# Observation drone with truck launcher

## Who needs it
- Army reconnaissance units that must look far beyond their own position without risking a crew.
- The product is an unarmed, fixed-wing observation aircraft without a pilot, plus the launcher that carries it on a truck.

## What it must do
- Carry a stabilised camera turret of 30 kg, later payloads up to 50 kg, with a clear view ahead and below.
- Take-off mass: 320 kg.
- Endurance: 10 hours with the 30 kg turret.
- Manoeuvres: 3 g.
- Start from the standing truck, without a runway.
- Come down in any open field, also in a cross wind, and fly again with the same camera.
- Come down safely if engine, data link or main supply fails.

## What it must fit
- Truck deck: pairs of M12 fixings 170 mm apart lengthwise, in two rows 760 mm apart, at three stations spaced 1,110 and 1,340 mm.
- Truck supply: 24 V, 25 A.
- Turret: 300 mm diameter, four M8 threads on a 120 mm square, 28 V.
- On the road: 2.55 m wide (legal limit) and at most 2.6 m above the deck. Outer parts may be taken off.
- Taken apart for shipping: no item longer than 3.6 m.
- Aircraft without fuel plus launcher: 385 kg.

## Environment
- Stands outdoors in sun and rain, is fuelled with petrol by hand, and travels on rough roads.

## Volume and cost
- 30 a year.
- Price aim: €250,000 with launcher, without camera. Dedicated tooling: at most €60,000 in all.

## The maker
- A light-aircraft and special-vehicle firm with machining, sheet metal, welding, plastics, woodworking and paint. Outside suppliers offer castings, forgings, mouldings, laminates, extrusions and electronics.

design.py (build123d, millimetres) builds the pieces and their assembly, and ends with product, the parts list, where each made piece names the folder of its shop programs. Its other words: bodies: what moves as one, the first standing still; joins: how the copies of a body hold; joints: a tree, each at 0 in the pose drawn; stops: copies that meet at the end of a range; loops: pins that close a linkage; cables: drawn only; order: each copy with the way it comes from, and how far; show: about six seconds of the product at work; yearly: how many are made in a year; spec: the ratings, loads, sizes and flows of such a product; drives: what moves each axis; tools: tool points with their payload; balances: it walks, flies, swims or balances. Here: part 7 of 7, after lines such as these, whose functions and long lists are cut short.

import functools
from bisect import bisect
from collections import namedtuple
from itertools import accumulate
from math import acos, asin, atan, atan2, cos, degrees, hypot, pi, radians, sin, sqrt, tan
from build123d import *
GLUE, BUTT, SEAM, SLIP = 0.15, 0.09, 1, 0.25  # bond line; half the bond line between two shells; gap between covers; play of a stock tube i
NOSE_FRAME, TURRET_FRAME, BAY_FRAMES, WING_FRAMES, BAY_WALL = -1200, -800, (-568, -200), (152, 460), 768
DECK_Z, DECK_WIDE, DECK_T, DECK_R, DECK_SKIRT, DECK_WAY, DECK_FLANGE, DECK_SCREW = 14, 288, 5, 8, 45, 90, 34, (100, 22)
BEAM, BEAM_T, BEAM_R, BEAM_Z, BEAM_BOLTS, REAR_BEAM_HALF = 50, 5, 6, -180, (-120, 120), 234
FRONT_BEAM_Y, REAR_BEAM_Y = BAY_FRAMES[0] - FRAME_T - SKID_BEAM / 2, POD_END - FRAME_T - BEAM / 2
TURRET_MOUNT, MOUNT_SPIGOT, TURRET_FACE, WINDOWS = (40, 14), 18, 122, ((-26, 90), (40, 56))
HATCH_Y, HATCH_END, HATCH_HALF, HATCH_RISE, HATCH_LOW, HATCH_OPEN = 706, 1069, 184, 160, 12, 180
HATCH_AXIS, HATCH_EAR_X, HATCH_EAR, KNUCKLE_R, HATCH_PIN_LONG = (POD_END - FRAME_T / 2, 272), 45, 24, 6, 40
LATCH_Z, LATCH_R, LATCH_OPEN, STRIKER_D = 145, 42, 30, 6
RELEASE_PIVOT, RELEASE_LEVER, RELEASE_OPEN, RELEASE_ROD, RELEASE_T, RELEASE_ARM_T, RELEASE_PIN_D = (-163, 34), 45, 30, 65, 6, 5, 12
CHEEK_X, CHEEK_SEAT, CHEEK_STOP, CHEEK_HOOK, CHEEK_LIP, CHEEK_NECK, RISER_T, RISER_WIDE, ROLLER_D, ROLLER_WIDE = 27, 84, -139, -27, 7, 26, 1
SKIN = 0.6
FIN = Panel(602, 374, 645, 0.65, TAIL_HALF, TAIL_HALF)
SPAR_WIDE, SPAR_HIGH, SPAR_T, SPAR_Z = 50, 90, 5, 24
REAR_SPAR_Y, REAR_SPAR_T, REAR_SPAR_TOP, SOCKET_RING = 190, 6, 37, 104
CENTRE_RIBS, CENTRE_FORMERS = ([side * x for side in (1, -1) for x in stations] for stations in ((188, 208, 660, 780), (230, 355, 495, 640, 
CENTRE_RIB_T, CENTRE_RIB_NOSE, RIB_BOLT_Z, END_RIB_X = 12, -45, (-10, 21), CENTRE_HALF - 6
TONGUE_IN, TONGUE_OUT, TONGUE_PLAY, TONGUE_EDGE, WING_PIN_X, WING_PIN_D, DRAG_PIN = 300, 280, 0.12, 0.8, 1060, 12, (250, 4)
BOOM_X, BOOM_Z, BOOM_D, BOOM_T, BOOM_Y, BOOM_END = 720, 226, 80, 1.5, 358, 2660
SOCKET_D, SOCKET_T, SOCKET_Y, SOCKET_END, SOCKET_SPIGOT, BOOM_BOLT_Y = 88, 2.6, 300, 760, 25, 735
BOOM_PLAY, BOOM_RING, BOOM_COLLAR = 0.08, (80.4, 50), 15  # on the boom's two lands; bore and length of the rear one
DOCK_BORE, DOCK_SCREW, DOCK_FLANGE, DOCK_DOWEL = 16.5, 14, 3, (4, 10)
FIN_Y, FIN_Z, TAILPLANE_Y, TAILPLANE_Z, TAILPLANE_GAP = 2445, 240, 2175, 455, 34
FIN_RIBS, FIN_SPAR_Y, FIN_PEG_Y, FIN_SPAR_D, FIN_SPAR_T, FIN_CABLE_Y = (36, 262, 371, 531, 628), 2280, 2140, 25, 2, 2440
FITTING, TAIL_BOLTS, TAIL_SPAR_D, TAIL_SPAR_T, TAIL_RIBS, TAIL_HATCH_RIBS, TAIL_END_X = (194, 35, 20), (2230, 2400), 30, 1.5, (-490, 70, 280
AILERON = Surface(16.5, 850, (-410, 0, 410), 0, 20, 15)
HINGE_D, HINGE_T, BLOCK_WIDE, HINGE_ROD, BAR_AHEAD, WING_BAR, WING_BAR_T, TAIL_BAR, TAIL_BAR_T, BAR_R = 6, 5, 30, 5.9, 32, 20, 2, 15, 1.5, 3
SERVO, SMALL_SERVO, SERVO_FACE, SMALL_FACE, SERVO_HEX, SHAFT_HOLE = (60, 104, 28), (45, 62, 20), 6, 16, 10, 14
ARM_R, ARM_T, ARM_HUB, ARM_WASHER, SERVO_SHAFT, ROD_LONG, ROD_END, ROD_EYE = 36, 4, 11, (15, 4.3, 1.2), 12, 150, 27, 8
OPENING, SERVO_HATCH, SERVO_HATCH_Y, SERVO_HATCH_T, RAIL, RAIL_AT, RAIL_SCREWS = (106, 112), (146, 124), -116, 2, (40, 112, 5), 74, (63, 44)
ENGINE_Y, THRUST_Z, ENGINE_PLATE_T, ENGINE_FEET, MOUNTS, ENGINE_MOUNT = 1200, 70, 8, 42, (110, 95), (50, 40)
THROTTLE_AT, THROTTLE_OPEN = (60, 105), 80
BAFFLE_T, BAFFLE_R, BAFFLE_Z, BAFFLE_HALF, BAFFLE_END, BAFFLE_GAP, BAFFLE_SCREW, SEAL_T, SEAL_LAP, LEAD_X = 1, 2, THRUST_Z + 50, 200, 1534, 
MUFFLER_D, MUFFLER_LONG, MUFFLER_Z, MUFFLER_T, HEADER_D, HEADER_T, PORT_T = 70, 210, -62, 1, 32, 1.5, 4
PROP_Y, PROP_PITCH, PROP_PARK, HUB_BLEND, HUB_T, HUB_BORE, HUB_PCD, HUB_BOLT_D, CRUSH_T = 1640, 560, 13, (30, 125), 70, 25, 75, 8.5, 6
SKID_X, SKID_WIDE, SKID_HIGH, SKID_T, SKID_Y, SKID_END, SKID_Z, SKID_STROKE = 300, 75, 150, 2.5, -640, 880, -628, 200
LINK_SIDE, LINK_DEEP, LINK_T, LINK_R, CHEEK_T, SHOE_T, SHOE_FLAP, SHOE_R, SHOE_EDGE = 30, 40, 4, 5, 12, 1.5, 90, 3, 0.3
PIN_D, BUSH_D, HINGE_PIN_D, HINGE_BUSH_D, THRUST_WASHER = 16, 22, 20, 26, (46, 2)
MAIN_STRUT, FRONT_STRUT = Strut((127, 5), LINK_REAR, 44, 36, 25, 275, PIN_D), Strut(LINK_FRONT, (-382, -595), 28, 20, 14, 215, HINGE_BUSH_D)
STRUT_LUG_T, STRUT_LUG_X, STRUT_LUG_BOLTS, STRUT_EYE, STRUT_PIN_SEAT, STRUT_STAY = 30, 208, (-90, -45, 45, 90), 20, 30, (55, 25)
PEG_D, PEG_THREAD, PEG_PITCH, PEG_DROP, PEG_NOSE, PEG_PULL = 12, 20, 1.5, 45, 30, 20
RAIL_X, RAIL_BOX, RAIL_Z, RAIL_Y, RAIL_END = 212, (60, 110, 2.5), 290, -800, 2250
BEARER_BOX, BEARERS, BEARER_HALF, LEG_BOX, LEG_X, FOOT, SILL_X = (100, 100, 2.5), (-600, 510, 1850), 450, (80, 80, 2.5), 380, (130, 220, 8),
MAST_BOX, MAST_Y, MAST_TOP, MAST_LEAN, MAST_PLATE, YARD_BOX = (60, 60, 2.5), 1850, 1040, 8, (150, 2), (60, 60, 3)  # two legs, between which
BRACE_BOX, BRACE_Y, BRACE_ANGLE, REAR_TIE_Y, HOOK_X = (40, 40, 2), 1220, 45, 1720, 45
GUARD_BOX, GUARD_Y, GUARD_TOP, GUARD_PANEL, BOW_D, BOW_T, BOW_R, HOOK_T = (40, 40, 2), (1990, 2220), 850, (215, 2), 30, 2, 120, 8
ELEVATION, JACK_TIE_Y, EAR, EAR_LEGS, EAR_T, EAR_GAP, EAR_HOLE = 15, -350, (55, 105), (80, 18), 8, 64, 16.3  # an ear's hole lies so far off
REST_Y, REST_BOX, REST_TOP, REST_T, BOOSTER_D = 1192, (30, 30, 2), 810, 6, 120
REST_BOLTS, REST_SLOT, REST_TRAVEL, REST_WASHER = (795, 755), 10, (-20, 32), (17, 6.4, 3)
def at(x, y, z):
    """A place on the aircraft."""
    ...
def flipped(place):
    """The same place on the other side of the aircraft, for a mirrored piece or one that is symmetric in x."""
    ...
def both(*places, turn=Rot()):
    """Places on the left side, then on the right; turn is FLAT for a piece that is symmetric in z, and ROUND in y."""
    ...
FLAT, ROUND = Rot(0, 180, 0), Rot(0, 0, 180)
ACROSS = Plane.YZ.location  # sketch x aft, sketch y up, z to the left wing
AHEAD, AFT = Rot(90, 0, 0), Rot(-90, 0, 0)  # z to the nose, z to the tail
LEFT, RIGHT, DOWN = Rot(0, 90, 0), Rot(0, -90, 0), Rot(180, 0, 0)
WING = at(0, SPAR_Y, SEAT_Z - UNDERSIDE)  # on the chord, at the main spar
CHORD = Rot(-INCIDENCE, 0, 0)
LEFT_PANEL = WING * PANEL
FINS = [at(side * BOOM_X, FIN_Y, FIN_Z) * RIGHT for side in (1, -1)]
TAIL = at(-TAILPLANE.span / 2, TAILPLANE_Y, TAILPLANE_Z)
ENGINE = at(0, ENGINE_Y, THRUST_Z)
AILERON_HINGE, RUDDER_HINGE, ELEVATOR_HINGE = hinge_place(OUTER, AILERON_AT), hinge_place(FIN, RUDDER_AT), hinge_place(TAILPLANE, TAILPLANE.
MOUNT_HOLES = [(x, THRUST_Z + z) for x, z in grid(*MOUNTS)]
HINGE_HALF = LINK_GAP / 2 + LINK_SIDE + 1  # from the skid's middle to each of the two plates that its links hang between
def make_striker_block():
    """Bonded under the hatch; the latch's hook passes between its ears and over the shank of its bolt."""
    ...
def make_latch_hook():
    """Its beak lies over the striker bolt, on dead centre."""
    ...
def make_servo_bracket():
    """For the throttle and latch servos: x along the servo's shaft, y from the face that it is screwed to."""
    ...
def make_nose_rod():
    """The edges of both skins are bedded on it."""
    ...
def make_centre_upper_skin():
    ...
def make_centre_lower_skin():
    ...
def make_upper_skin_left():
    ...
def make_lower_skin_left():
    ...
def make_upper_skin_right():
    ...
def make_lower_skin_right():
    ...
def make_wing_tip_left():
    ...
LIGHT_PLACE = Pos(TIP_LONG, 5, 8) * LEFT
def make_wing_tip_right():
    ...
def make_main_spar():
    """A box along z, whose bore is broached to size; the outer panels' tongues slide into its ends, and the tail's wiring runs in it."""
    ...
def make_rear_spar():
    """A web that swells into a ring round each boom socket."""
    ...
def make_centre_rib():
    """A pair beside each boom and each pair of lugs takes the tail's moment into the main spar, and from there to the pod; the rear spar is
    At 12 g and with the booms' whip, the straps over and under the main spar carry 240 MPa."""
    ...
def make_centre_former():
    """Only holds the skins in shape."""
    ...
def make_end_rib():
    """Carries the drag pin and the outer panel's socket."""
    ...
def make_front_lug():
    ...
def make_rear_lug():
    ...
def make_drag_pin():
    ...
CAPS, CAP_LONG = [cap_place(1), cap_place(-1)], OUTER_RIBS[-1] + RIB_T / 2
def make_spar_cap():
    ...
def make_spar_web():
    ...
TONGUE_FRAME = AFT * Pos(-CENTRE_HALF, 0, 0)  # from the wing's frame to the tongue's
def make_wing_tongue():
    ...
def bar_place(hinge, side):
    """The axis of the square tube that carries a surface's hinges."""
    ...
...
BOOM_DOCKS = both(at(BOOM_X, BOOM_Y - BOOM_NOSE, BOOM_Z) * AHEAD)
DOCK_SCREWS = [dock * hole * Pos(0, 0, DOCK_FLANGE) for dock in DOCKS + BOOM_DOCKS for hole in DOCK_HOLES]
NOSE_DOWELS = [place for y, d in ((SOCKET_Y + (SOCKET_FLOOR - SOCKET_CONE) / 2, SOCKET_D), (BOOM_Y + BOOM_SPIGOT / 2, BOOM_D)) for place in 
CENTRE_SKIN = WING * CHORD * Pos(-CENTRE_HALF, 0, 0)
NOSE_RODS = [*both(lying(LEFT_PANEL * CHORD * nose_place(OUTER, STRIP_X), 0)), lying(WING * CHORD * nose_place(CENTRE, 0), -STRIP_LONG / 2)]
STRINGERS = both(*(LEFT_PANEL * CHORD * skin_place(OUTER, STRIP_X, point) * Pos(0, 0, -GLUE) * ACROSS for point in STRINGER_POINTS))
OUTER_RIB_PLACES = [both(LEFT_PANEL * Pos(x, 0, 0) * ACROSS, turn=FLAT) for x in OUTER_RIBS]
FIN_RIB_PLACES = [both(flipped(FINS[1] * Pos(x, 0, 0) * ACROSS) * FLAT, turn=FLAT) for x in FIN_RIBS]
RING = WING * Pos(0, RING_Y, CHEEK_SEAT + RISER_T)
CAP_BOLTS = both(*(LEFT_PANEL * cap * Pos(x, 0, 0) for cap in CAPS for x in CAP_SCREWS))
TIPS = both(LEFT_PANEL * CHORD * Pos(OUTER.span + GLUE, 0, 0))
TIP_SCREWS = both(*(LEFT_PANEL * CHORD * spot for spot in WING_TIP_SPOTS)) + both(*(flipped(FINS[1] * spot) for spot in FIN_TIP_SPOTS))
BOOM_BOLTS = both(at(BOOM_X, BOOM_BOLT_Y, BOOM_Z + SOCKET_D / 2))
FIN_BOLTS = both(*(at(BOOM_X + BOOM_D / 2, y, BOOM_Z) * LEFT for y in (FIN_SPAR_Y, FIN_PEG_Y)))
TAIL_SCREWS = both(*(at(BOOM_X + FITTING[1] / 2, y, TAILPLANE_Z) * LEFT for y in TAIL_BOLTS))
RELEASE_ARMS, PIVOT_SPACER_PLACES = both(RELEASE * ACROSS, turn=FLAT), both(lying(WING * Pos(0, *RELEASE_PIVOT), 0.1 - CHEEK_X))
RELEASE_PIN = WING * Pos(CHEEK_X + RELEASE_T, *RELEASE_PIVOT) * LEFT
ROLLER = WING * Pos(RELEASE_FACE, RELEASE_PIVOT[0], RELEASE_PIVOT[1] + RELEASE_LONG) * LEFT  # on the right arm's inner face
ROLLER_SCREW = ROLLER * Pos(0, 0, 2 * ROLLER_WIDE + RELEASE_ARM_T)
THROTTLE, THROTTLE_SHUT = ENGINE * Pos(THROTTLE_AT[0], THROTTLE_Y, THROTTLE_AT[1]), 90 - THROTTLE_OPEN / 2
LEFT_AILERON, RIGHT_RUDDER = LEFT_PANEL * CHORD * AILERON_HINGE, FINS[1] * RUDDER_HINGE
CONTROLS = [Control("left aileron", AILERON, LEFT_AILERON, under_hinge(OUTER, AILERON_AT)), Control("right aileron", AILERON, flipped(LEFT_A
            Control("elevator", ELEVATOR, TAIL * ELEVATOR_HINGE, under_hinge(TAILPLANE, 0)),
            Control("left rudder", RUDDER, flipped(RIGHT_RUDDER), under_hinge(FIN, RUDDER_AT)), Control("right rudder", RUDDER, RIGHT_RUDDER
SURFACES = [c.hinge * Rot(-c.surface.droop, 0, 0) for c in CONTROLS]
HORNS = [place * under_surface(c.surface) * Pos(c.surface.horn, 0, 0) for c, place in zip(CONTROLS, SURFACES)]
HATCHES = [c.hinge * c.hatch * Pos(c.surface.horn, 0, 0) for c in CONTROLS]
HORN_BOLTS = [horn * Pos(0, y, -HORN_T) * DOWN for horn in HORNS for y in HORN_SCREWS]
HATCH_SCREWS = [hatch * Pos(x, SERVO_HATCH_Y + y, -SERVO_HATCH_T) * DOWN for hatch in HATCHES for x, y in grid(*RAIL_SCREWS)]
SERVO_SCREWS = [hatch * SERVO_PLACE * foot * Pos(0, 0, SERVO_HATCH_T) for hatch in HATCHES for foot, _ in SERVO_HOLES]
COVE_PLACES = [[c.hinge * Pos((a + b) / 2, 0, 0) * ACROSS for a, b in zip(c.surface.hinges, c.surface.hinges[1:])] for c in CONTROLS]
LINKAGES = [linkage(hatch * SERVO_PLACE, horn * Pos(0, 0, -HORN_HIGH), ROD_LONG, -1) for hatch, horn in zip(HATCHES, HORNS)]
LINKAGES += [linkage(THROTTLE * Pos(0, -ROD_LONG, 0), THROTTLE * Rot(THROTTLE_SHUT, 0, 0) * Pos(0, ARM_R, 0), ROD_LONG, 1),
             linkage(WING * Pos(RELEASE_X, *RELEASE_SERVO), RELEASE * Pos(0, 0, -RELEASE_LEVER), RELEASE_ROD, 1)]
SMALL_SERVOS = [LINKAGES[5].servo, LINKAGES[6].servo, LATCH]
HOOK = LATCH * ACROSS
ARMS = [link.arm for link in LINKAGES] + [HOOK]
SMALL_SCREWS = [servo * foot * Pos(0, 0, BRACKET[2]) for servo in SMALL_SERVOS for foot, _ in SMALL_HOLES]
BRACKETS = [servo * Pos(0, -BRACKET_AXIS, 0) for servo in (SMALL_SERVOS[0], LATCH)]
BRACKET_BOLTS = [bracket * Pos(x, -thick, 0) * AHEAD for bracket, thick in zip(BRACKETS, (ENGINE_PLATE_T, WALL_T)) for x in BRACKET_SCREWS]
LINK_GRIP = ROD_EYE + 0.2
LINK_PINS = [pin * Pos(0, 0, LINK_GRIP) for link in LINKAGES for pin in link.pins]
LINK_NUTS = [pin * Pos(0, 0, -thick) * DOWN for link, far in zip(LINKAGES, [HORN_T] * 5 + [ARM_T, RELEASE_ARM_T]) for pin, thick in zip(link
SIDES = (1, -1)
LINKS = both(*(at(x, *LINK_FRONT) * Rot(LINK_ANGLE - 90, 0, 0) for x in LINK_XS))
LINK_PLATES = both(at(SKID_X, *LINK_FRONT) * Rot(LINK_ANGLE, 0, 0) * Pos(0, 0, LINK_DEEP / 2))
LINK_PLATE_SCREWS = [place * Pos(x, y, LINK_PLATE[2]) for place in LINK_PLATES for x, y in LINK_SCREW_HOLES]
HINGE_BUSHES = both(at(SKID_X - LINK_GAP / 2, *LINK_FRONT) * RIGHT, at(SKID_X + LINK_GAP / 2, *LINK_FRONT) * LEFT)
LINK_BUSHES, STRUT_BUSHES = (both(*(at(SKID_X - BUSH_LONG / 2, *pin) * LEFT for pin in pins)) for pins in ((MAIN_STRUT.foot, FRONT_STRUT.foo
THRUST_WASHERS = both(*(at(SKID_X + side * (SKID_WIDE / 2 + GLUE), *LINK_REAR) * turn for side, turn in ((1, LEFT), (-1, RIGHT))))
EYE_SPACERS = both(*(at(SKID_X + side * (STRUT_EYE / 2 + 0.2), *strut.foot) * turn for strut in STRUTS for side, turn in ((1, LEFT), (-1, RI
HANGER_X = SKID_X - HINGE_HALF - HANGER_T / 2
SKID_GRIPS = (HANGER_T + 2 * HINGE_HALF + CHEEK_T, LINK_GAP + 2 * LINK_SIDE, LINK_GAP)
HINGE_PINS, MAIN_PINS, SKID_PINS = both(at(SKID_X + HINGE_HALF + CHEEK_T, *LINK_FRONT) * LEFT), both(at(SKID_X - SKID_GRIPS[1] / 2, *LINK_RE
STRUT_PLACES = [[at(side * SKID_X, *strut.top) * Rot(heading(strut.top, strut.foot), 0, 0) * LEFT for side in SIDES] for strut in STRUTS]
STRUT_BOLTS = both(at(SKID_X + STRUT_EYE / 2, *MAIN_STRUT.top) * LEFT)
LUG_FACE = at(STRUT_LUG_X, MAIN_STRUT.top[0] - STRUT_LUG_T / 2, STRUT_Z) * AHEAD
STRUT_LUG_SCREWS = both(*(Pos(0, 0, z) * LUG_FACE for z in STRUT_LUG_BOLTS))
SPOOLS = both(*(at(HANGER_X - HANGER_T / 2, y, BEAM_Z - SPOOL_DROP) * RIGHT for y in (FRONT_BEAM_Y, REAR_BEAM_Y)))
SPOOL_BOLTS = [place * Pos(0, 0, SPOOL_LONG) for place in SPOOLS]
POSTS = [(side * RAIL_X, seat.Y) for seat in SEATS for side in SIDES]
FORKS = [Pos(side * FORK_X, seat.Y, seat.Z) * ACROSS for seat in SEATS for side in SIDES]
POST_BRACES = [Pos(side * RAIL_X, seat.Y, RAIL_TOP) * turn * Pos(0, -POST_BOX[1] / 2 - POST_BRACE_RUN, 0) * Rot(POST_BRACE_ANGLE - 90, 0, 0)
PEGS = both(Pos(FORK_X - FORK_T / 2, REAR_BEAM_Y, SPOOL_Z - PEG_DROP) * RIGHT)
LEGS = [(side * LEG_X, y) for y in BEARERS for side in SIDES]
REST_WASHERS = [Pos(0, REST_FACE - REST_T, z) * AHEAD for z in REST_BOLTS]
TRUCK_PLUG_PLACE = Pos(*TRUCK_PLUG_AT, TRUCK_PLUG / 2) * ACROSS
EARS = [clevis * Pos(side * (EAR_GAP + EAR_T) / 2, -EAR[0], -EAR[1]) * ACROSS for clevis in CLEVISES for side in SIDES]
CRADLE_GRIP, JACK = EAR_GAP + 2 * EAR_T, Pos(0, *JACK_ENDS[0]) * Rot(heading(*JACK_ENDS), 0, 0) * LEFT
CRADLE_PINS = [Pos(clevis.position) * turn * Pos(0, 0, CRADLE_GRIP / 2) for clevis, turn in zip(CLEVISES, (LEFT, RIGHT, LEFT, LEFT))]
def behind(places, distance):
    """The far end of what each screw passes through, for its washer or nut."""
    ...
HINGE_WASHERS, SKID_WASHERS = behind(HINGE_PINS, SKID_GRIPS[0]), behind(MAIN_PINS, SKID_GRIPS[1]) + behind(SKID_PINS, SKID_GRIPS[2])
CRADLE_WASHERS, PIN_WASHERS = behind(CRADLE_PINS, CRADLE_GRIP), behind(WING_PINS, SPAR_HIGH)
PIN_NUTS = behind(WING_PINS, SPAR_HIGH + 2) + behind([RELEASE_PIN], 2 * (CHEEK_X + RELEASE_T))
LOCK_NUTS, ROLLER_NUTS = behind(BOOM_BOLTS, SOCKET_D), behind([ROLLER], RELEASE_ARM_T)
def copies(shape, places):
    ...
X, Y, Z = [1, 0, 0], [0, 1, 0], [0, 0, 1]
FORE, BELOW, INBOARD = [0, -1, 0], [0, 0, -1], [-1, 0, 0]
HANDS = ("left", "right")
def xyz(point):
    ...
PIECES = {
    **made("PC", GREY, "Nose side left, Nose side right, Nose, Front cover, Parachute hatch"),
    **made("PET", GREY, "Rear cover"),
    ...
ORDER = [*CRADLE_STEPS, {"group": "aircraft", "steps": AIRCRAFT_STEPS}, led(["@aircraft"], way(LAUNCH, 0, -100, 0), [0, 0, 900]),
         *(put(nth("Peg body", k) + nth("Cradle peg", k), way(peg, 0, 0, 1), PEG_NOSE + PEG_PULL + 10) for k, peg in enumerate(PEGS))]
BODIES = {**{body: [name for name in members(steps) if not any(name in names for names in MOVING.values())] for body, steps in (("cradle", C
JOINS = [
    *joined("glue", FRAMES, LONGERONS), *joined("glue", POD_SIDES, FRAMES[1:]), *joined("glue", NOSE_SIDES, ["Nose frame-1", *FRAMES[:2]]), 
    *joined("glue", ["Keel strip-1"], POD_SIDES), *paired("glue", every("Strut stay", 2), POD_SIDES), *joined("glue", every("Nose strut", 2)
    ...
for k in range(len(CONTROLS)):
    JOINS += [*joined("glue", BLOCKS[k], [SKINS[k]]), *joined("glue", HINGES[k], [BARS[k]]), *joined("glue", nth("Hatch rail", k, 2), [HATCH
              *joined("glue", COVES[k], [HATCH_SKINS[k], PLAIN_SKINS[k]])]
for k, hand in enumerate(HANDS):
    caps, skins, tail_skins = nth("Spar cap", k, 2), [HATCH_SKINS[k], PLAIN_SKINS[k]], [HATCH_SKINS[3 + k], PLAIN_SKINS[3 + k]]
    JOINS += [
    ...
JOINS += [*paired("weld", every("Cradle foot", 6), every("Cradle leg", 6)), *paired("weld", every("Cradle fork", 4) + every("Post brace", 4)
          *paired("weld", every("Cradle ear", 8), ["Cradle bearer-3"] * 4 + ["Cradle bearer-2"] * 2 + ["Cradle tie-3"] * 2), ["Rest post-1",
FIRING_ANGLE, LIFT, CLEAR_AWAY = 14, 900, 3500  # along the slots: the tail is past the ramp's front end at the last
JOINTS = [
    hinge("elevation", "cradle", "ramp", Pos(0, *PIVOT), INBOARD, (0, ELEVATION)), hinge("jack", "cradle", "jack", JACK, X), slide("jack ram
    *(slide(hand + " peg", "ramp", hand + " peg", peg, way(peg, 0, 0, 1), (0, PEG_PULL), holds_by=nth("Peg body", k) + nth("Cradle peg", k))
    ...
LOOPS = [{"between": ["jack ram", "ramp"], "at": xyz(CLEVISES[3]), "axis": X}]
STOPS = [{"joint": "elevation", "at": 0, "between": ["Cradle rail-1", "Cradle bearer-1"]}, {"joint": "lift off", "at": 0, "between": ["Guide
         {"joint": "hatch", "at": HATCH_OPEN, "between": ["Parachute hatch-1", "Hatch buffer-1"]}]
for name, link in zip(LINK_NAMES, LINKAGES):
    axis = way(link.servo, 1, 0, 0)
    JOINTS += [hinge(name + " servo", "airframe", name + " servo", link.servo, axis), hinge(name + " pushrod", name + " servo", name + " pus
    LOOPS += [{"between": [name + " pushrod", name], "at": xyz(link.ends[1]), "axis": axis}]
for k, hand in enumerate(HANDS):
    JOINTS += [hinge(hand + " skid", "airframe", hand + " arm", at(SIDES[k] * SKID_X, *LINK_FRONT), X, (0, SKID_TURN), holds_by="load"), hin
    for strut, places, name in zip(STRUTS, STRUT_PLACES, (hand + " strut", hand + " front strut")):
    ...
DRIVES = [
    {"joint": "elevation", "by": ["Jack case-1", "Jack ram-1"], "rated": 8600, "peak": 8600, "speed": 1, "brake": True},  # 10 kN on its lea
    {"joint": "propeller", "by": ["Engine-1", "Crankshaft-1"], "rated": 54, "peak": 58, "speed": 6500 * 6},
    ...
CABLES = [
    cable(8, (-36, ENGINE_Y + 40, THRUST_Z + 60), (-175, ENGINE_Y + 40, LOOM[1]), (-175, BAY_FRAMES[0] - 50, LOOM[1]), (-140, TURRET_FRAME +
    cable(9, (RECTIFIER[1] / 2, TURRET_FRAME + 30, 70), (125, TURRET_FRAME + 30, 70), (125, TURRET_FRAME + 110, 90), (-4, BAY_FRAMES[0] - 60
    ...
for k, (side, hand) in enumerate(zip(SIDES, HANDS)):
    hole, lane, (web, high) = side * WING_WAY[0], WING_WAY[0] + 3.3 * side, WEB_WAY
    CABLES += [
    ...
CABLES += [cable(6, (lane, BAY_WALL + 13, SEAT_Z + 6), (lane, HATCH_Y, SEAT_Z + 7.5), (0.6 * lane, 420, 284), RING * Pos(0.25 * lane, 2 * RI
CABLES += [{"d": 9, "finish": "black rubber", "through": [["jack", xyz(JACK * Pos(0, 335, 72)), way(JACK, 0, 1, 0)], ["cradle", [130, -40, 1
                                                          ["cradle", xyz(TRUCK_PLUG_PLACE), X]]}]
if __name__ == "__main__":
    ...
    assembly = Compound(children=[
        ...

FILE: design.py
        *copies(dowel(4, HATCH_PIN_LONG), both(HATCH_PIN * Pos(HATCH_EAR_X + HATCH_EAR / 2, 0, 0) * RIGHT)),  # Hatch pin
        LATCH * Pos(0, 0, LATCH_R) * ROUND * make_striker_block(),  # Striker block-1
        STRIKER * cap_screw(STRIKER_D, 40),  # Striker bolt-1
        *copies(lock_nut(STRIKER_D), behind([STRIKER], 30)),  # Striker nut
        HOOK * make_latch_hook(),  # Latch hook-1
        *copies(make_engine_standoff(), on_frame(FIREWALL_Y, MOUNT_HOLES, AFT)),  # Engine standoff
        *copies(cap_screw(10, 30), MOUNT_SCREWS),  # Standoff bolt
        *copies(rubber_mount(ENGINE_MOUNT, 10, 20, 22), on_frame(FIREWALL_Y + STANDOFF_LONG, MOUNT_HOLES, AFT)),  # Engine mount
        *copies(lock_nut(10), MOUNT_NUTS),  # Mount nut
        ENGINE * AHEAD * make_engine_plate(),  # Engine plate-1
        ENGINE * make_engine(),  # Engine-1

        *copies(cap_screw(8, 25), ENGINE_SCREWS),  # Engine bolt
        POD * make_baffle(),  # Baffle-1
        *copies(button_screw(4, 8), BAFFLE_SCREWS),  # Baffle screw
        frame_place(ENGINE_Y) * make_front_seal(),  # Front seal-1
        frame_place(REAR_SEAL_Y) * make_rear_seal(),  # Rear seal-1
        *copies(make_deck_seal(), both(at(0, 0, BAFFLE_Z + BAFFLE_T + SEAL_T / 2), turn=FLAT)),  # Deck seal
        PROP * Pos(0, 0, -HUB_T / 2) * make_crankshaft(),  # Crankshaft-1
        THROTTLE * Rot(THROTTLE_SHUT, 0, 0) * LEFT * make_throttle_lever(),  # Throttle lever-1
        *copies(make_exhaust_flange(), [place * Pos(0, 0, -PORT_T) for place in EXHAUSTS]),  # Exhaust flange
        *copies(make_exhaust_header(), [place * Pos(0, y, -HEADER_LONG - 1) for place in EXHAUSTS for y in PORTS]),  # Exhaust header
        *copies(make_muffler(), [place * Pos(0, -MUFFLER_LONG / 2, MUFFLER_Z) * AFT for place in EXHAUSTS]),  # Muffler
        *copies(make_muffler_end(), [place * Pos(0, side * MUFFLER_LONG / 2, MUFFLER_Z) * turn for place in EXHAUSTS for side, turn in ((-1, AHEAD), (1, AFT))]),  # Muffler end
        *copies(make_tailpipe(), [place * Pos(0, 0, MUFFLER_Z - MUFFLER_D / 2 + 10) * DOWN for place in EXHAUSTS]),  # Tailpipe
        *copies(cap_screw(6, 16), PORT_SCREWS),  # Exhaust screw
        PROP * make_propeller(),  # Propeller-1
        PROP * Pos(0, 0, HUB_T / 2) * make_crush_plate(),  # Crush plate-1
        *copies(cap_screw(8, 90), PROP_SCREWS),  # Propeller bolt
        CENTRE_SKIN * make_centre_upper_skin(),  # Centre upper skin-1
        CENTRE_SKIN * make_centre_lower_skin(),  # Centre lower skin-1
        WING * Pos(0, 0, SPAR_Z) * ACROSS * make_main_spar(),  # Main spar-1
        WING * Pos(0, REAR_SPAR_Y + REAR_SPAR_T, 0) * AHEAD * make_rear_spar(),  # Rear spar-1
        *copies(make_centre_rib(), [WING * Pos(x, 0, 0) * ACROSS for x in CENTRE_RIBS]),  # Centre rib
        *copies(cap_screw(6, 20), RIB_BOLTS),  # Rib bolt
        *copies(make_centre_former(), [WING * Pos(x, 0, 0) * ACROSS for x in CENTRE_FORMERS]),  # Centre former
        *copies(make_nose_rod(), NOSE_RODS),  # Nose rod
        *copies(make_end_rib(), both(WING * Pos(END_RIB_X, 0, 0) * ACROSS, turn=FLAT)),  # End rib
        *copies(make_drag_pin(), both(WING * Pos(END_FACE, *DRAG_PIN) * LEFT)),  # Drag pin
        *copies(make_front_lug(), LUGS[::2]),  # Front lug
        *copies(make_rear_lug(), LUGS[1::2]),  # Rear lug
        *copies(cap_screw(8, 75), FRONT_LUG_SCREWS),  # Front lug bolt
        *copies(cap_screw(8, 30), REAR_LUG_SCREWS),  # Rear lug bolt
        *copies(cap_screw(10, 110), WING_SCREWS[::2]),  # Front wing bolt
        *copies(cap_screw(10, 80), WING_SCREWS[1::2]),  # Rear wing bolt
        *copies(make_release_cheek(), [WING * Pos(side * (CHEEK_X + RELEASE_T / 2), 0, 0) * ACROSS for side in SIDES]),  # Release cheek
        *copies(make_release_arm(), RELEASE_ARMS),  # Release arm
        RELEASE_PIN * shoulder_screw(RELEASE_PIN_D, 2 * (CHEEK_X + RELEASE_T)),  # Release pin-1
        *copies(make_short_pivot_spacer(), PIVOT_SPACER_PLACES),  # Short pivot spacer
        lying(WING * Pos(0, *RELEASE_PIVOT), RELEASE_FACE + 0.1) * make_long_pivot_spacer(),  # Long pivot spacer-1
        *copies(make_release_roller(), [ROLLER * Pos(0, 0, k * ROLLER_WIDE) for k in (0, 1)]),  # Release roller
        ROLLER_SCREW * cap_screw(12, 55),  # Roller screw-1
        *copies(lock_nut(12), ROLLER_NUTS),  # Roller nut
        WING * Pos(0, 0, CHEEK_SEAT) * make_riser_plate(),  # Riser plate-1
        RING * make_riser_ring(),  # Riser ring-1
        *copies(make_socket_nose(), both(at(BOOM_X, SOCKET_Y - SOCKET_CONE, BOOM_Z) * AFT)),  # Socket nose
        *copies(make_boom_socket(), both(at(BOOM_X, SOCKET_Y, BOOM_Z) * AFT)),  # Boom socket
        *copies(make_socket(), SOCKETS),  # Socket
        *copies(make_plug(), SOCKETS),  # Plug
        *copies(make_docking_plug(), DOCKS),  # Docking plug
        *copies(make_docking_socket(), BOOM_DOCKS),  # Docking socket
        *copies(button_screw(3, 8), DOCK_SCREWS),  # Docking screw
        *copies(dowel(*DOCK_DOWEL), NOSE_DOWELS),  # Nose dowel
        LEFT_PANEL * CHORD * make_upper_skin_left(),  # Upper skin left-1
        LEFT_PANEL * CHORD * make_lower_skin_left(),  # Lower skin left-1
        flipped(LEFT_PANEL * CHORD) * make_upper_skin_right(),  # Upper skin right-1
        flipped(LEFT_PANEL * CHORD) * make_lower_skin_right(),  # Lower skin right-1
        TIPS[0] * make_wing_tip_left(),  # Wing tip left-1
        TIPS[1] * make_wing_tip_right(),  # Wing tip right-1
        *copies(tapping_screw(), TIP_SCREWS),  # Tip screw
        *copies(make_tip_light(), both(TIPS[0] * LIGHT_PLACE)),  # Tip light
        *copies(make_wing_tongue(), both(WING * TONGUE_FRAME.inverse(), turn=FLAT)),  # Wing tongue
        *copies(shoulder_screw(WING_PIN_D, SPAR_HIGH), WING_PINS),  # Wing pin
        *copies(make_spar_cap(), both(*(LEFT_PANEL * cap for cap in CAPS), turn=ROUND)),  # Spar cap
        *copies(sunk_screw(), CAP_BOLTS),  # Cap screw
        *copies(make_spar_web(), both(LEFT_PANEL * AHEAD, turn=FLAT)),  # Spar web
        *copies(make_root_rib(), OUTER_RIB_PLACES[0]),  # Root rib
        *copies(make_wing_rib_a(), OUTER_RIB_PLACES[1]),  # Wing rib A
        *copies(make_wing_rib_b(), OUTER_RIB_PLACES[2]),  # Wing rib B
        *copies(make_wing_rib_c(), OUTER_RIB_PLACES[3]),  # Wing rib C
        *copies(make_wing_rib_d(), OUTER_RIB_PLACES[4]),  # Wing rib D
        *copies(make_wing_rib_e(), OUTER_RIB_PLACES[5]),  # Wing rib E
        *copies(make_wing_rib_f(), OUTER_RIB_PLACES[6]),  # Wing rib F
        *copies(make_wing_rib_g(), OUTER_RIB_PLACES[7]),  # Wing rib G
        *copies(make_wing_rib_h(), OUTER_RIB_PLACES[8]),  # Wing rib H
        *copies(make_wing_rib_i(), OUTER_RIB_PLACES[9]),  # Wing rib I
        *copies(make_wing_rib_j(), OUTER_RIB_PLACES[10]),  # Wing rib J
        *copies(make_wing_rib_k(), OUTER_RIB_PLACES[11]),  # Wing rib K
        *copies(make_stringer(), STRINGERS),  # Stringer
        *copies(make_aileron_spar(), both(lying(bar_place(LEFT_AILERON, WING_BAR), *WING_BAR_ENDS))),  # Aileron spar
        *copies(make_aileron_rod(), both(lying(LEFT_AILERON, *AILERON_ROD_ENDS))),  # Aileron rod
        *copies(make_boom(), both(at(BOOM_X, BOOM_Y, BOOM_Z) * AFT)),  # Boom
        *copies(make_boom_nose(), both(at(BOOM_X, BOOM_Y, BOOM_Z) * AFT)),  # Boom nose
        *copies(make_boom_ring(), both(at(BOOM_X, SOCKET_END - BOOM_RING[1], BOOM_Z) * AFT)),  # Boom ring
        *copies(make_boom_collar(), both(at(BOOM_X, SOCKET_END, BOOM_Z) * AFT)),  # Boom collar
        *copies(make_boom_plug(), both(at(BOOM_X, BOOM_END, BOOM_Z) * AFT)),  # Boom plug
        *copies(cap_screw(8, 100), BOOM_BOLTS),  # Boom bolt
        FINS[0] * make_fin_inner_skin_left(),  # Fin inner skin left-1
        FINS[0] * make_fin_outer_skin_left(),  # Fin outer skin left-1
        FINS[1] * make_fin_inner_skin_right(),  # Fin inner skin right-1
        FINS[1] * make_fin_outer_skin_right(),  # Fin outer skin right-1
        *copies(make_fin_tip(), [fin * Pos(FIN.span + GLUE, 0, 0) for fin in FINS]),  # Fin tip
        *copies(make_fin_rib_a(), FIN_RIB_PLACES[0]),  # Fin rib A
        *copies(make_fin_rib_b(), FIN_RIB_PLACES[1]),  # Fin rib B
        *copies(make_fin_rib_c(), FIN_RIB_PLACES[2]),  # Fin rib C
        *copies(make_fin_rib_d(), FIN_RIB_PLACES[3]),  # Fin rib D
        *copies(make_fin_rib_e(), FIN_RIB_PLACES[4]),  # Fin rib E
        *copies(make_fin_spar(), [lying(fin * Pos(0, FIN_SPAR_Y - FIN_Y, 0), FIN_FOOT) for fin in FINS]),  # Fin spar
        *copies(make_fin_peg(), [lying(fin * Pos(0, FIN_PEG_Y - FIN_Y, 0), FIN_FOOT) for fin in FINS]),  # Fin peg
        *copies(make_tube_cap(), both(*(at(BOOM_X, y, BOOM_Z - BOOM_D / 2) * DOWN for y in (FIN_SPAR_Y, FIN_PEG_Y)))),  # Tube cap
        *copies(make_fin_saddle(), both(*(at(BOOM_X, y, BOOM_Z) * AFT for y in (FIN_SPAR_Y, FIN_PEG_Y)))),  # Fin saddle
        *copies(cap_screw(6, 90), FIN_BOLTS),  # Fin bolt
        *copies(lock_nut(6), behind(FIN_BOLTS, BOOM_D)),  # Fin nut
        *copies(make_fin_fitting(), [fin * Pos(TAILPLANE_Z - FIN_Z, FITTING_Y - FIN_Y, 0) for fin in FINS]),  # Fin fitting
        *copies(make_rudder_spar(), [lying(bar_place(fin * RUDDER_HINGE, TAIL_BAR), *FIN_BAR_ENDS) for fin in FINS]),  # Rudder spar
        *copies(make_rudder_rod(), [lying(fin * RUDDER_HINGE, *RUDDER_ROD_ENDS) for fin in FINS]),  # Rudder rod
        TAIL * make_tailplane_upper_skin(),  # Tailplane upper skin-1
        TAIL * make_tailplane_lower_skin(),  # Tailplane lower skin-1
        *copies(make_tailplane_rib(), [at(x, TAILPLANE_Y, TAILPLANE_Z) * ACROSS for x in TAIL_RIBS]),  # Tailplane rib
        *copies(make_tailplane_hatch_rib(), [at(x, TAILPLANE_Y, TAILPLANE_Z) * ACROSS for x in TAIL_HATCH_RIBS]),  # Tailplane hatch rib
        *copies(make_tailplane_end_rib(), [at(side * TAIL_END_X, TAILPLANE_Y, TAILPLANE_Z) * ACROSS for side in SIDES]),  # Tailplane end rib
        lying(at(0, FIN_SPAR_Y, TAILPLANE_Z), -TAIL_SPAR_LONG / 2) * make_tailplane_spar(),  # Tailplane spar-1
        lying(bar_place(CONTROLS[2].hinge, TAIL_BAR), -TAIL_SPAR_LONG / 2) * make_elevator_spar(),  # Elevator spar-1
        lying(CONTROLS[2].hinge, -ELEVATOR_ROD_LONG / 2) * make_elevator_rod(),  # Elevator rod-1
        *copies(make_tail_spacer(), behind(TAIL_SCREWS, FITTING[1])),  # Tail spacer
        *copies(cap_screw(8, 65), TAIL_SCREWS),  # Tail bolt
        *copies(make_aileron(), SURFACES[:2]),  # Aileron
        SURFACES[2] * make_elevator(),  # Elevator-1
        *copies(make_rudder(), SURFACES[3:]),  # Rudder
        *copies(make_aileron_block(), [place * Pos(x, 0, 0) for place in SURFACES[:2] for x in AILERON.hinges if x != AILERON.horn]),  # Aileron block
        *copies(make_aileron_horn_block(), [place * Pos(AILERON.horn, 0, 0) for place in SURFACES[:2]]),  # Aileron horn block
        *copies(make_tail_block(), [place * Pos(x, 0, 0) for c, place in zip(CONTROLS[2:], SURFACES[2:]) for x in c.surface.hinges if x != c.surface.horn]),  # Tail block
        *copies(make_tail_horn_block(), [place * Pos(c.surface.horn, 0, 0) for c, place in zip(CONTROLS[2:], SURFACES[2:])]),  # Tail horn block
        *copies(make_aileron_hinge(), [c.hinge * Pos(x, 0, 0) * ACROSS for c in CONTROLS[:2] for x in c.surface.hinges]),  # Aileron hinge
        *copies(make_tail_hinge(), [c.hinge * Pos(x, 0, 0) * ACROSS for c in CONTROLS[2:] for x in c.surface.hinges]),  # Tail hinge
        *copies(make_aileron_cove(), COVE_PLACES[0] + COVE_PLACES[1]),  # Aileron cove
        *copies(make_elevator_cove(), COVE_PLACES[2]),  # Elevator cove
        *copies(make_rudder_cove(), COVE_PLACES[3] + COVE_PLACES[4]),  # Rudder cove
        *copies(make_horn(), HORNS),  # Horn
        *copies(tapping_screw(), HORN_BOLTS),  # Horn screw
        *copies(make_servo_hatch(), [hatch * Pos(0, SERVO_HATCH_Y, -SERVO_HATCH_T) for hatch in HATCHES]),  # Servo hatch
        *copies(make_hatch_rail(), [hatch * Pos(0, SERVO_HATCH_Y, SKIN + GLUE) * turn * Pos(RAIL_AT, 0, 0) for hatch in HATCHES for turn in (Rot(), ROUND)]),  # Hatch rail
        *copies(button_screw(4, 8), HATCH_SCREWS),  # Hatch screw
        *copies(servo_case(SERVO, SERVO_FACE, SERVO_HOLES), [link.servo for link in LINKAGES[:5]]),  # Servo
        *copies(servo_output(SERVO_FACE), ARMS[:5]),  # Servo output
        *copies(button_screw(4, 8), SERVO_SCREWS),  # Servo screw
        *copies(servo_case(SMALL_SERVO, SMALL_FACE, SMALL_HOLES), SMALL_SERVOS),  # Small servo
        *copies(servo_output(SMALL_FACE), ARMS[5:]),  # Small servo output
        *copies(cap_screw(3, 12), SMALL_SCREWS),  # Small servo screw
        *copies(make_servo_bracket(), BRACKETS),  # Servo bracket
        *copies(cap_screw(5, 14), BRACKET_BOLTS),  # Bracket screw
        *copies(make_servo_arm(), ARMS[:7]),  # Servo arm
        *copies(ring(*ARM_WASHER), [arm * Pos(0, 0, ARM_T / 2) for arm in ARMS]),  # Arm washer
        *copies(button_screw(4, 10), [arm * Pos(0, 0, ARM_T / 2 + ARM_WASHER[2]) for arm in ARMS]),  # Arm screw
        *copies(make_rod_end(), [end for link in LINKAGES for end in link.ends]),  # Rod end
        *copies(nut(4, 7, 2), [end * Pos(0, ROD_END, 0) * AFT for link in LINKAGES for end in link.ends]),  # Jam nut
        *copies(make_pushrod(), [link.ends[0] * Pos(0, (ROD_LONG - PUSHROD_LONG) / 2, 0) * AFT for link in LINKAGES[:6]]),  # Pushrod
        LINKAGES[6].ends[0] * Pos(0, (RELEASE_ROD + 30) / 2, 0) * AFT * studding(4, 30),  # Release rod-1
        *copies(shoulder_screw(5, LINK_GRIP), LINK_PINS),  # Link pin
        *copies(lock_nut(4), LINK_NUTS),  # Link nut
        *copies(make_skid(), [at(side * SKID_X, SKID_Y, SKID_Z) for side in SIDES]),  # Skid
        *copies(make_skid_shoe(), [at(side * SKID_X, (SKID_Y + SKID_END) / 2, SKID_Z - SHOE_T - GLUE) for side in SIDES]),  # Skid shoe
        *copies(make_skid_link(), LINKS),  # Skid link
        *copies(make_link_plate(), LINK_PLATES),  # Link plate
        *copies(make_link_bush(), LINK_BUSHES),  # Link bush
        *copies(make_hinge_bush(), HINGE_BUSHES),  # Hinge bush
        *copies(make_strut_bush(), STRUT_BUSHES),  # Strut bush
        *copies(make_thrust_washer(), THRUST_WASHERS),  # Thrust washer
        *copies(button_screw(5, 8), LINK_PLATE_SCREWS),  # Link screw
        *copies(make_eye_spacer(), EYE_SPACERS),  # Eye spacer
        *copies(make_link_cheek(), both(at(SKID_X + HINGE_HALF + CHEEK_T / 2, FRONT_BEAM_Y, BEAM_Z) * ACROSS, turn=FLAT)),  # Link cheek
        *copies(make_front_hanger(), both(at(HANGER_X, FRONT_BEAM_Y, BEAM_Z) * ACROSS, turn=FLAT)),  # Front hanger
        *copies(make_rear_hanger(), both(at(HANGER_X, REAR_BEAM_Y, BEAM_Z) * ACROSS, turn=FLAT)),  # Rear hanger
        *copies(make_guide_spool(), SPOOLS[:2]),  # Guide spool
        *copies(make_launch_spool(), SPOOLS[2:]),  # Launch spool
        *copies(cap_screw(10, 55), SPOOL_BOLTS),  # Spool bolt
        *copies(shoulder_screw(HINGE_PIN_D, SKID_GRIPS[0]), HINGE_PINS),  # Hinge pin
        *copies(ring(30, 17, 3), HINGE_WASHERS),  # Hinge washer
        *copies(lock_nut(16), [place * Pos(0, 0, 3) for place in HINGE_WASHERS]),  # Hinge nut
        *copies(shoulder_screw(PIN_D, SKID_GRIPS[1]), MAIN_PINS),  # Main pin
        *copies(shoulder_screw(PIN_D, SKID_GRIPS[2]), SKID_PINS),  # Skid pin
        *copies(ring(24, 13, 2.5), SKID_WASHERS),  # Skid washer
        *copies(lock_nut(12), [place * Pos(0, 0, 2.5) for place in SKID_WASHERS]),  # Skid nut

        *copies(ring(20, 10.5, 2), PIN_WASHERS),  # Pin washer
        *copies(lock_nut(10), PIN_NUTS),  # Pin nut
        *copies(lock_nut(8), LOCK_NUTS),  # Lock nut
        *copies(make_strut_lug(), both(at(STRUT_LUG_X, *MAIN_STRUT.top) * AHEAD * Rot(0, 0, -90))),  # Strut lug
        *copies(cap_screw(10, 40), STRUT_LUG_SCREWS),  # Strut lug bolt
        *copies(make_strut_stay(), [at(STAY_X, WING_FRAMES[0], STRUT_Z) * AFT, at(-STAY_X, WING_FRAMES[0], STRUT_Z) * AFT * ROUND]),  # Strut stay
        *copies(cap_screw(12, 70), both(LUG_FACE)),  # Front stay bolt
        *copies(cap_screw(12, 35), both(at(STRUT_LUG_X, WING_FRAMES[1], STRUT_Z) * AFT)),  # Rear stay bolt
        *copies(strut_cylinder(MAIN_STRUT), STRUT_PLACES[0]),  # Strut cylinder
        *copies(strut_rod(MAIN_STRUT), STRUT_PLACES[0]),  # Strut rod
        *copies(strut_cylinder(FRONT_STRUT), STRUT_PLACES[1]),  # Front strut cylinder
        *copies(strut_rod(FRONT_STRUT), STRUT_PLACES[1]),  # Front strut rod
        *copies(shoulder_screw(PIN_D, STRUT_EYE + STRUT_PIN_SEAT), STRUT_BOLTS),  # Strut pin
        *copies(make_cradle_foot(), [Pos(x, y, 0) for x, y in LEGS]),  # Cradle foot
        *copies(make_cradle_leg(), [Pos(x, y, FOOT[2]) for x, y in LEGS]),  # Cradle leg
        *copies(make_cradle_bearer(), [Pos(-BEARER_HALF, y, BEARER_Z) * ACROSS for y in BEARERS]),  # Cradle bearer
        *copies(make_cradle_sill(), [Pos(side * SILL_X, BEARERS[0] - BEARER_BOX[0] / 2, BEARER_Z - (BEARER_BOX[1] + GUARD_BOX[1]) / 2) * AFT for side in SIDES]),  # Cradle sill
        *copies(make_cradle_ear(), EARS),  # Cradle ear
        *copies(shoulder_screw(PIN_D, CRADLE_GRIP), CRADLE_PINS),  # Cradle pin
        *copies(ring(24, 13, 2.5), CRADLE_WASHERS),  # Cradle washer
        *copies(lock_nut(12), [place * Pos(0, 0, 2.5) for place in CRADLE_WASHERS]),  # Cradle nut
        JACK * make_jack_case(),  # Jack case-1
        JACK * make_jack_ram(),  # Jack ram-1
        TRUCK_PLUG_PLACE * make_truck_plug(),  # Truck plug-1
        *copies(make_cradle_rail(), [Pos(side * RAIL_X, RAIL_Y, RAIL_Z + RAIL_BOX[1] / 2) * AFT for side in SIDES]),  # Cradle rail
        *copies(make_cradle_tie(), [Pos(-TIE_LONG / 2, y, TIE_Z) * ACROSS for y in (BRACE_Y, REAR_TIE_Y, JACK_TIE_Y)]),  # Cradle tie
        *copies(make_cradle_post(), [Pos(x, y, RAIL_TOP) for x, y in POSTS]),  # Cradle post
        *copies(make_post_brace(), POST_BRACES),  # Post brace
        *copies(make_cradle_fork(), FORKS),  # Cradle fork
        *copies(make_peg_body(), PEGS),  # Peg body
        *copies(make_cradle_peg(), PEGS),  # Cradle peg
        Pos(0, REST_Y, RAIL_TOP) * make_rest_post(),  # Rest post-1
        Pos(0, REST_FACE, REST_VEE) * AHEAD * make_booster_rest(),  # Booster rest-1
        *copies(ring(*REST_WASHER), REST_WASHERS),  # Rest washer
        *copies(cap_screw(6, 50), [place * Pos(0, 0, REST_WASHER[2]) for place in REST_WASHERS]),  # Rest bolt
        *copies(lock_nut(6), behind(REST_WASHERS, REST_T + REST_BOX[1])),  # Rest nut
        *copies(make_cradle_mast(), both(Pos(RAIL_X, MAST_Y, RAIL_TOP) * Rot(0, -MAST_LEAN, 0), turn=ROUND)),  # Cradle mast
        Pos(0, MAST_Y + MAST_BOX[1] / 2 + MAST_PLATE[1], MAST_TOP) * AHEAD * make_mast_plate(),  # Mast plate-1
        Pos(-YARD_HALF, MAST_Y, MAST_TOP + YARD_BOX[1] / 2) * ACROSS * make_cradle_yard(),  # Cradle yard-1
        *copies(make_cradle_brace(), [Pos(side * BRACE_X, BRACE_Y, RAIL_TOP) * Rot(BRACE_ANGLE - 90, 0, 0) for side in SIDES]),  # Cradle brace
        *copies(make_cradle_hook(), [Pos(side * HOOK_X, MAST_Y, MAST_TOP + YARD_BOX[1]) * ACROSS for side in SIDES]),  # Cradle hook
        *copies(make_guard_post(), [Pos(side * RAIL_X, y, RAIL_TOP) for side in SIDES for y in GUARD_Y]),  # Guard post
        *copies(make_guard_panel(), [Pos(side * (RAIL_X + (GUARD_BOX[0] + GUARD_PANEL[1]) / 2), sum(GUARD_Y) / 2, RAIL_TOP + 10) * ACROSS for side in SIDES]),  # Guard panel
        *copies(make_guard_rail(), [Pos(side * RAIL_X, GUARD_Y[0] - GUARD_BOX[1] / 2, GUARD_TOP + GUARD_BOX[1] / 2) * AFT for side in SIDES]),  # Guard rail
        *copies(make_guard_bow(), [Pos(side * RAIL_X, GUARD_Y[1], BOW_Z) for side in SIDES]),  # Guard bow
    ])

product = {
    "name": "Twin-boom observation drone on its cradle",
    "yearly": 30,
    "pieces": PIECES,
    "bodies": BODIES,
    "joins": JOINS,
    "joints": JOINTS,
    "loops": LOOPS,
    "stops": STOPS,
    "drives": DRIVES,
    "tools": [{"on": "Turret deck-1", "at": xyz(BALL), "payload_kg": 50},  # the rated payload; the camera turret drawn is 30 kg of it
              {"on": "Turret ball-1", "at": xyz(BALL * Pos(0, -TURRET_FACE, 0)), "payload_kg": 0}],  # its cameras are in its own mass
    "balances": True,
    "cables": CABLES,
    "order": ORDER,
    "show": [
        {"move": {"elevation": FIRING_ANGLE / 3, "left peg": PEG_PULL, "right peg": PEG_PULL, "left aileron": 35, "right aileron": -5, "elevator": 45, "left rudder": 25, "right rudder": -25}, "seconds": 0.6},
        {"move": {"elevation": FIRING_ANGLE, "throttle": THROTTLE_OPEN, "propeller": 720, "left aileron": 15, "right aileron": 15, "elevator": 25, "left rudder": 0, "right rudder": 0}, "seconds": 1.2},
        {"move": {"propeller": 1800, "lift off": LIFT}, "seconds": 0.8},
        {"move": {"propeller": 3600, "camera pan": 90, "camera tilt": -60, "left aileron": -5, "right aileron": 35, "left rudder": -25, "right rudder": 25}, "seconds": 1.5},
        {"move": {"throttle": 0, "propeller": 3960, "latch": LATCH_OPEN, "camera pan": 0, "camera tilt": -110, "left aileron": 15, "right aileron": 15, "left rudder": 0, "right rudder": 0}, "seconds": 1},
        {"move": {"hatch": HATCH_OPEN}, "seconds": 0.6},
        {"move": {"left skid": SKID_TURN, "right skid": SKID_TURN, **{hand + " front strut rod": stroke(FRONT_STRUT) for hand in HANDS}, "release": RELEASE_OPEN}, "seconds": 0.6},
    ],
    "spec": {"grams": 385000,
             "size": [7500, None, None], "volts": 28,
             "loads": [{"on": "Riser plate-1", "newtons": 15700, "way": Z, "at": xyz(RING)},  # the canopy opens
                       {"on": "Tank wall-1", "newtons": 2800, "way": Y, "at": xyz(PADS[-1])},  # the full tank at launch
                       {"on": "Turret deck-1", "newtons": 5900, "way": BELOW, "at": xyz(DECK * Pos(0, 0, DECK_T))}]},  # the payload lands
}
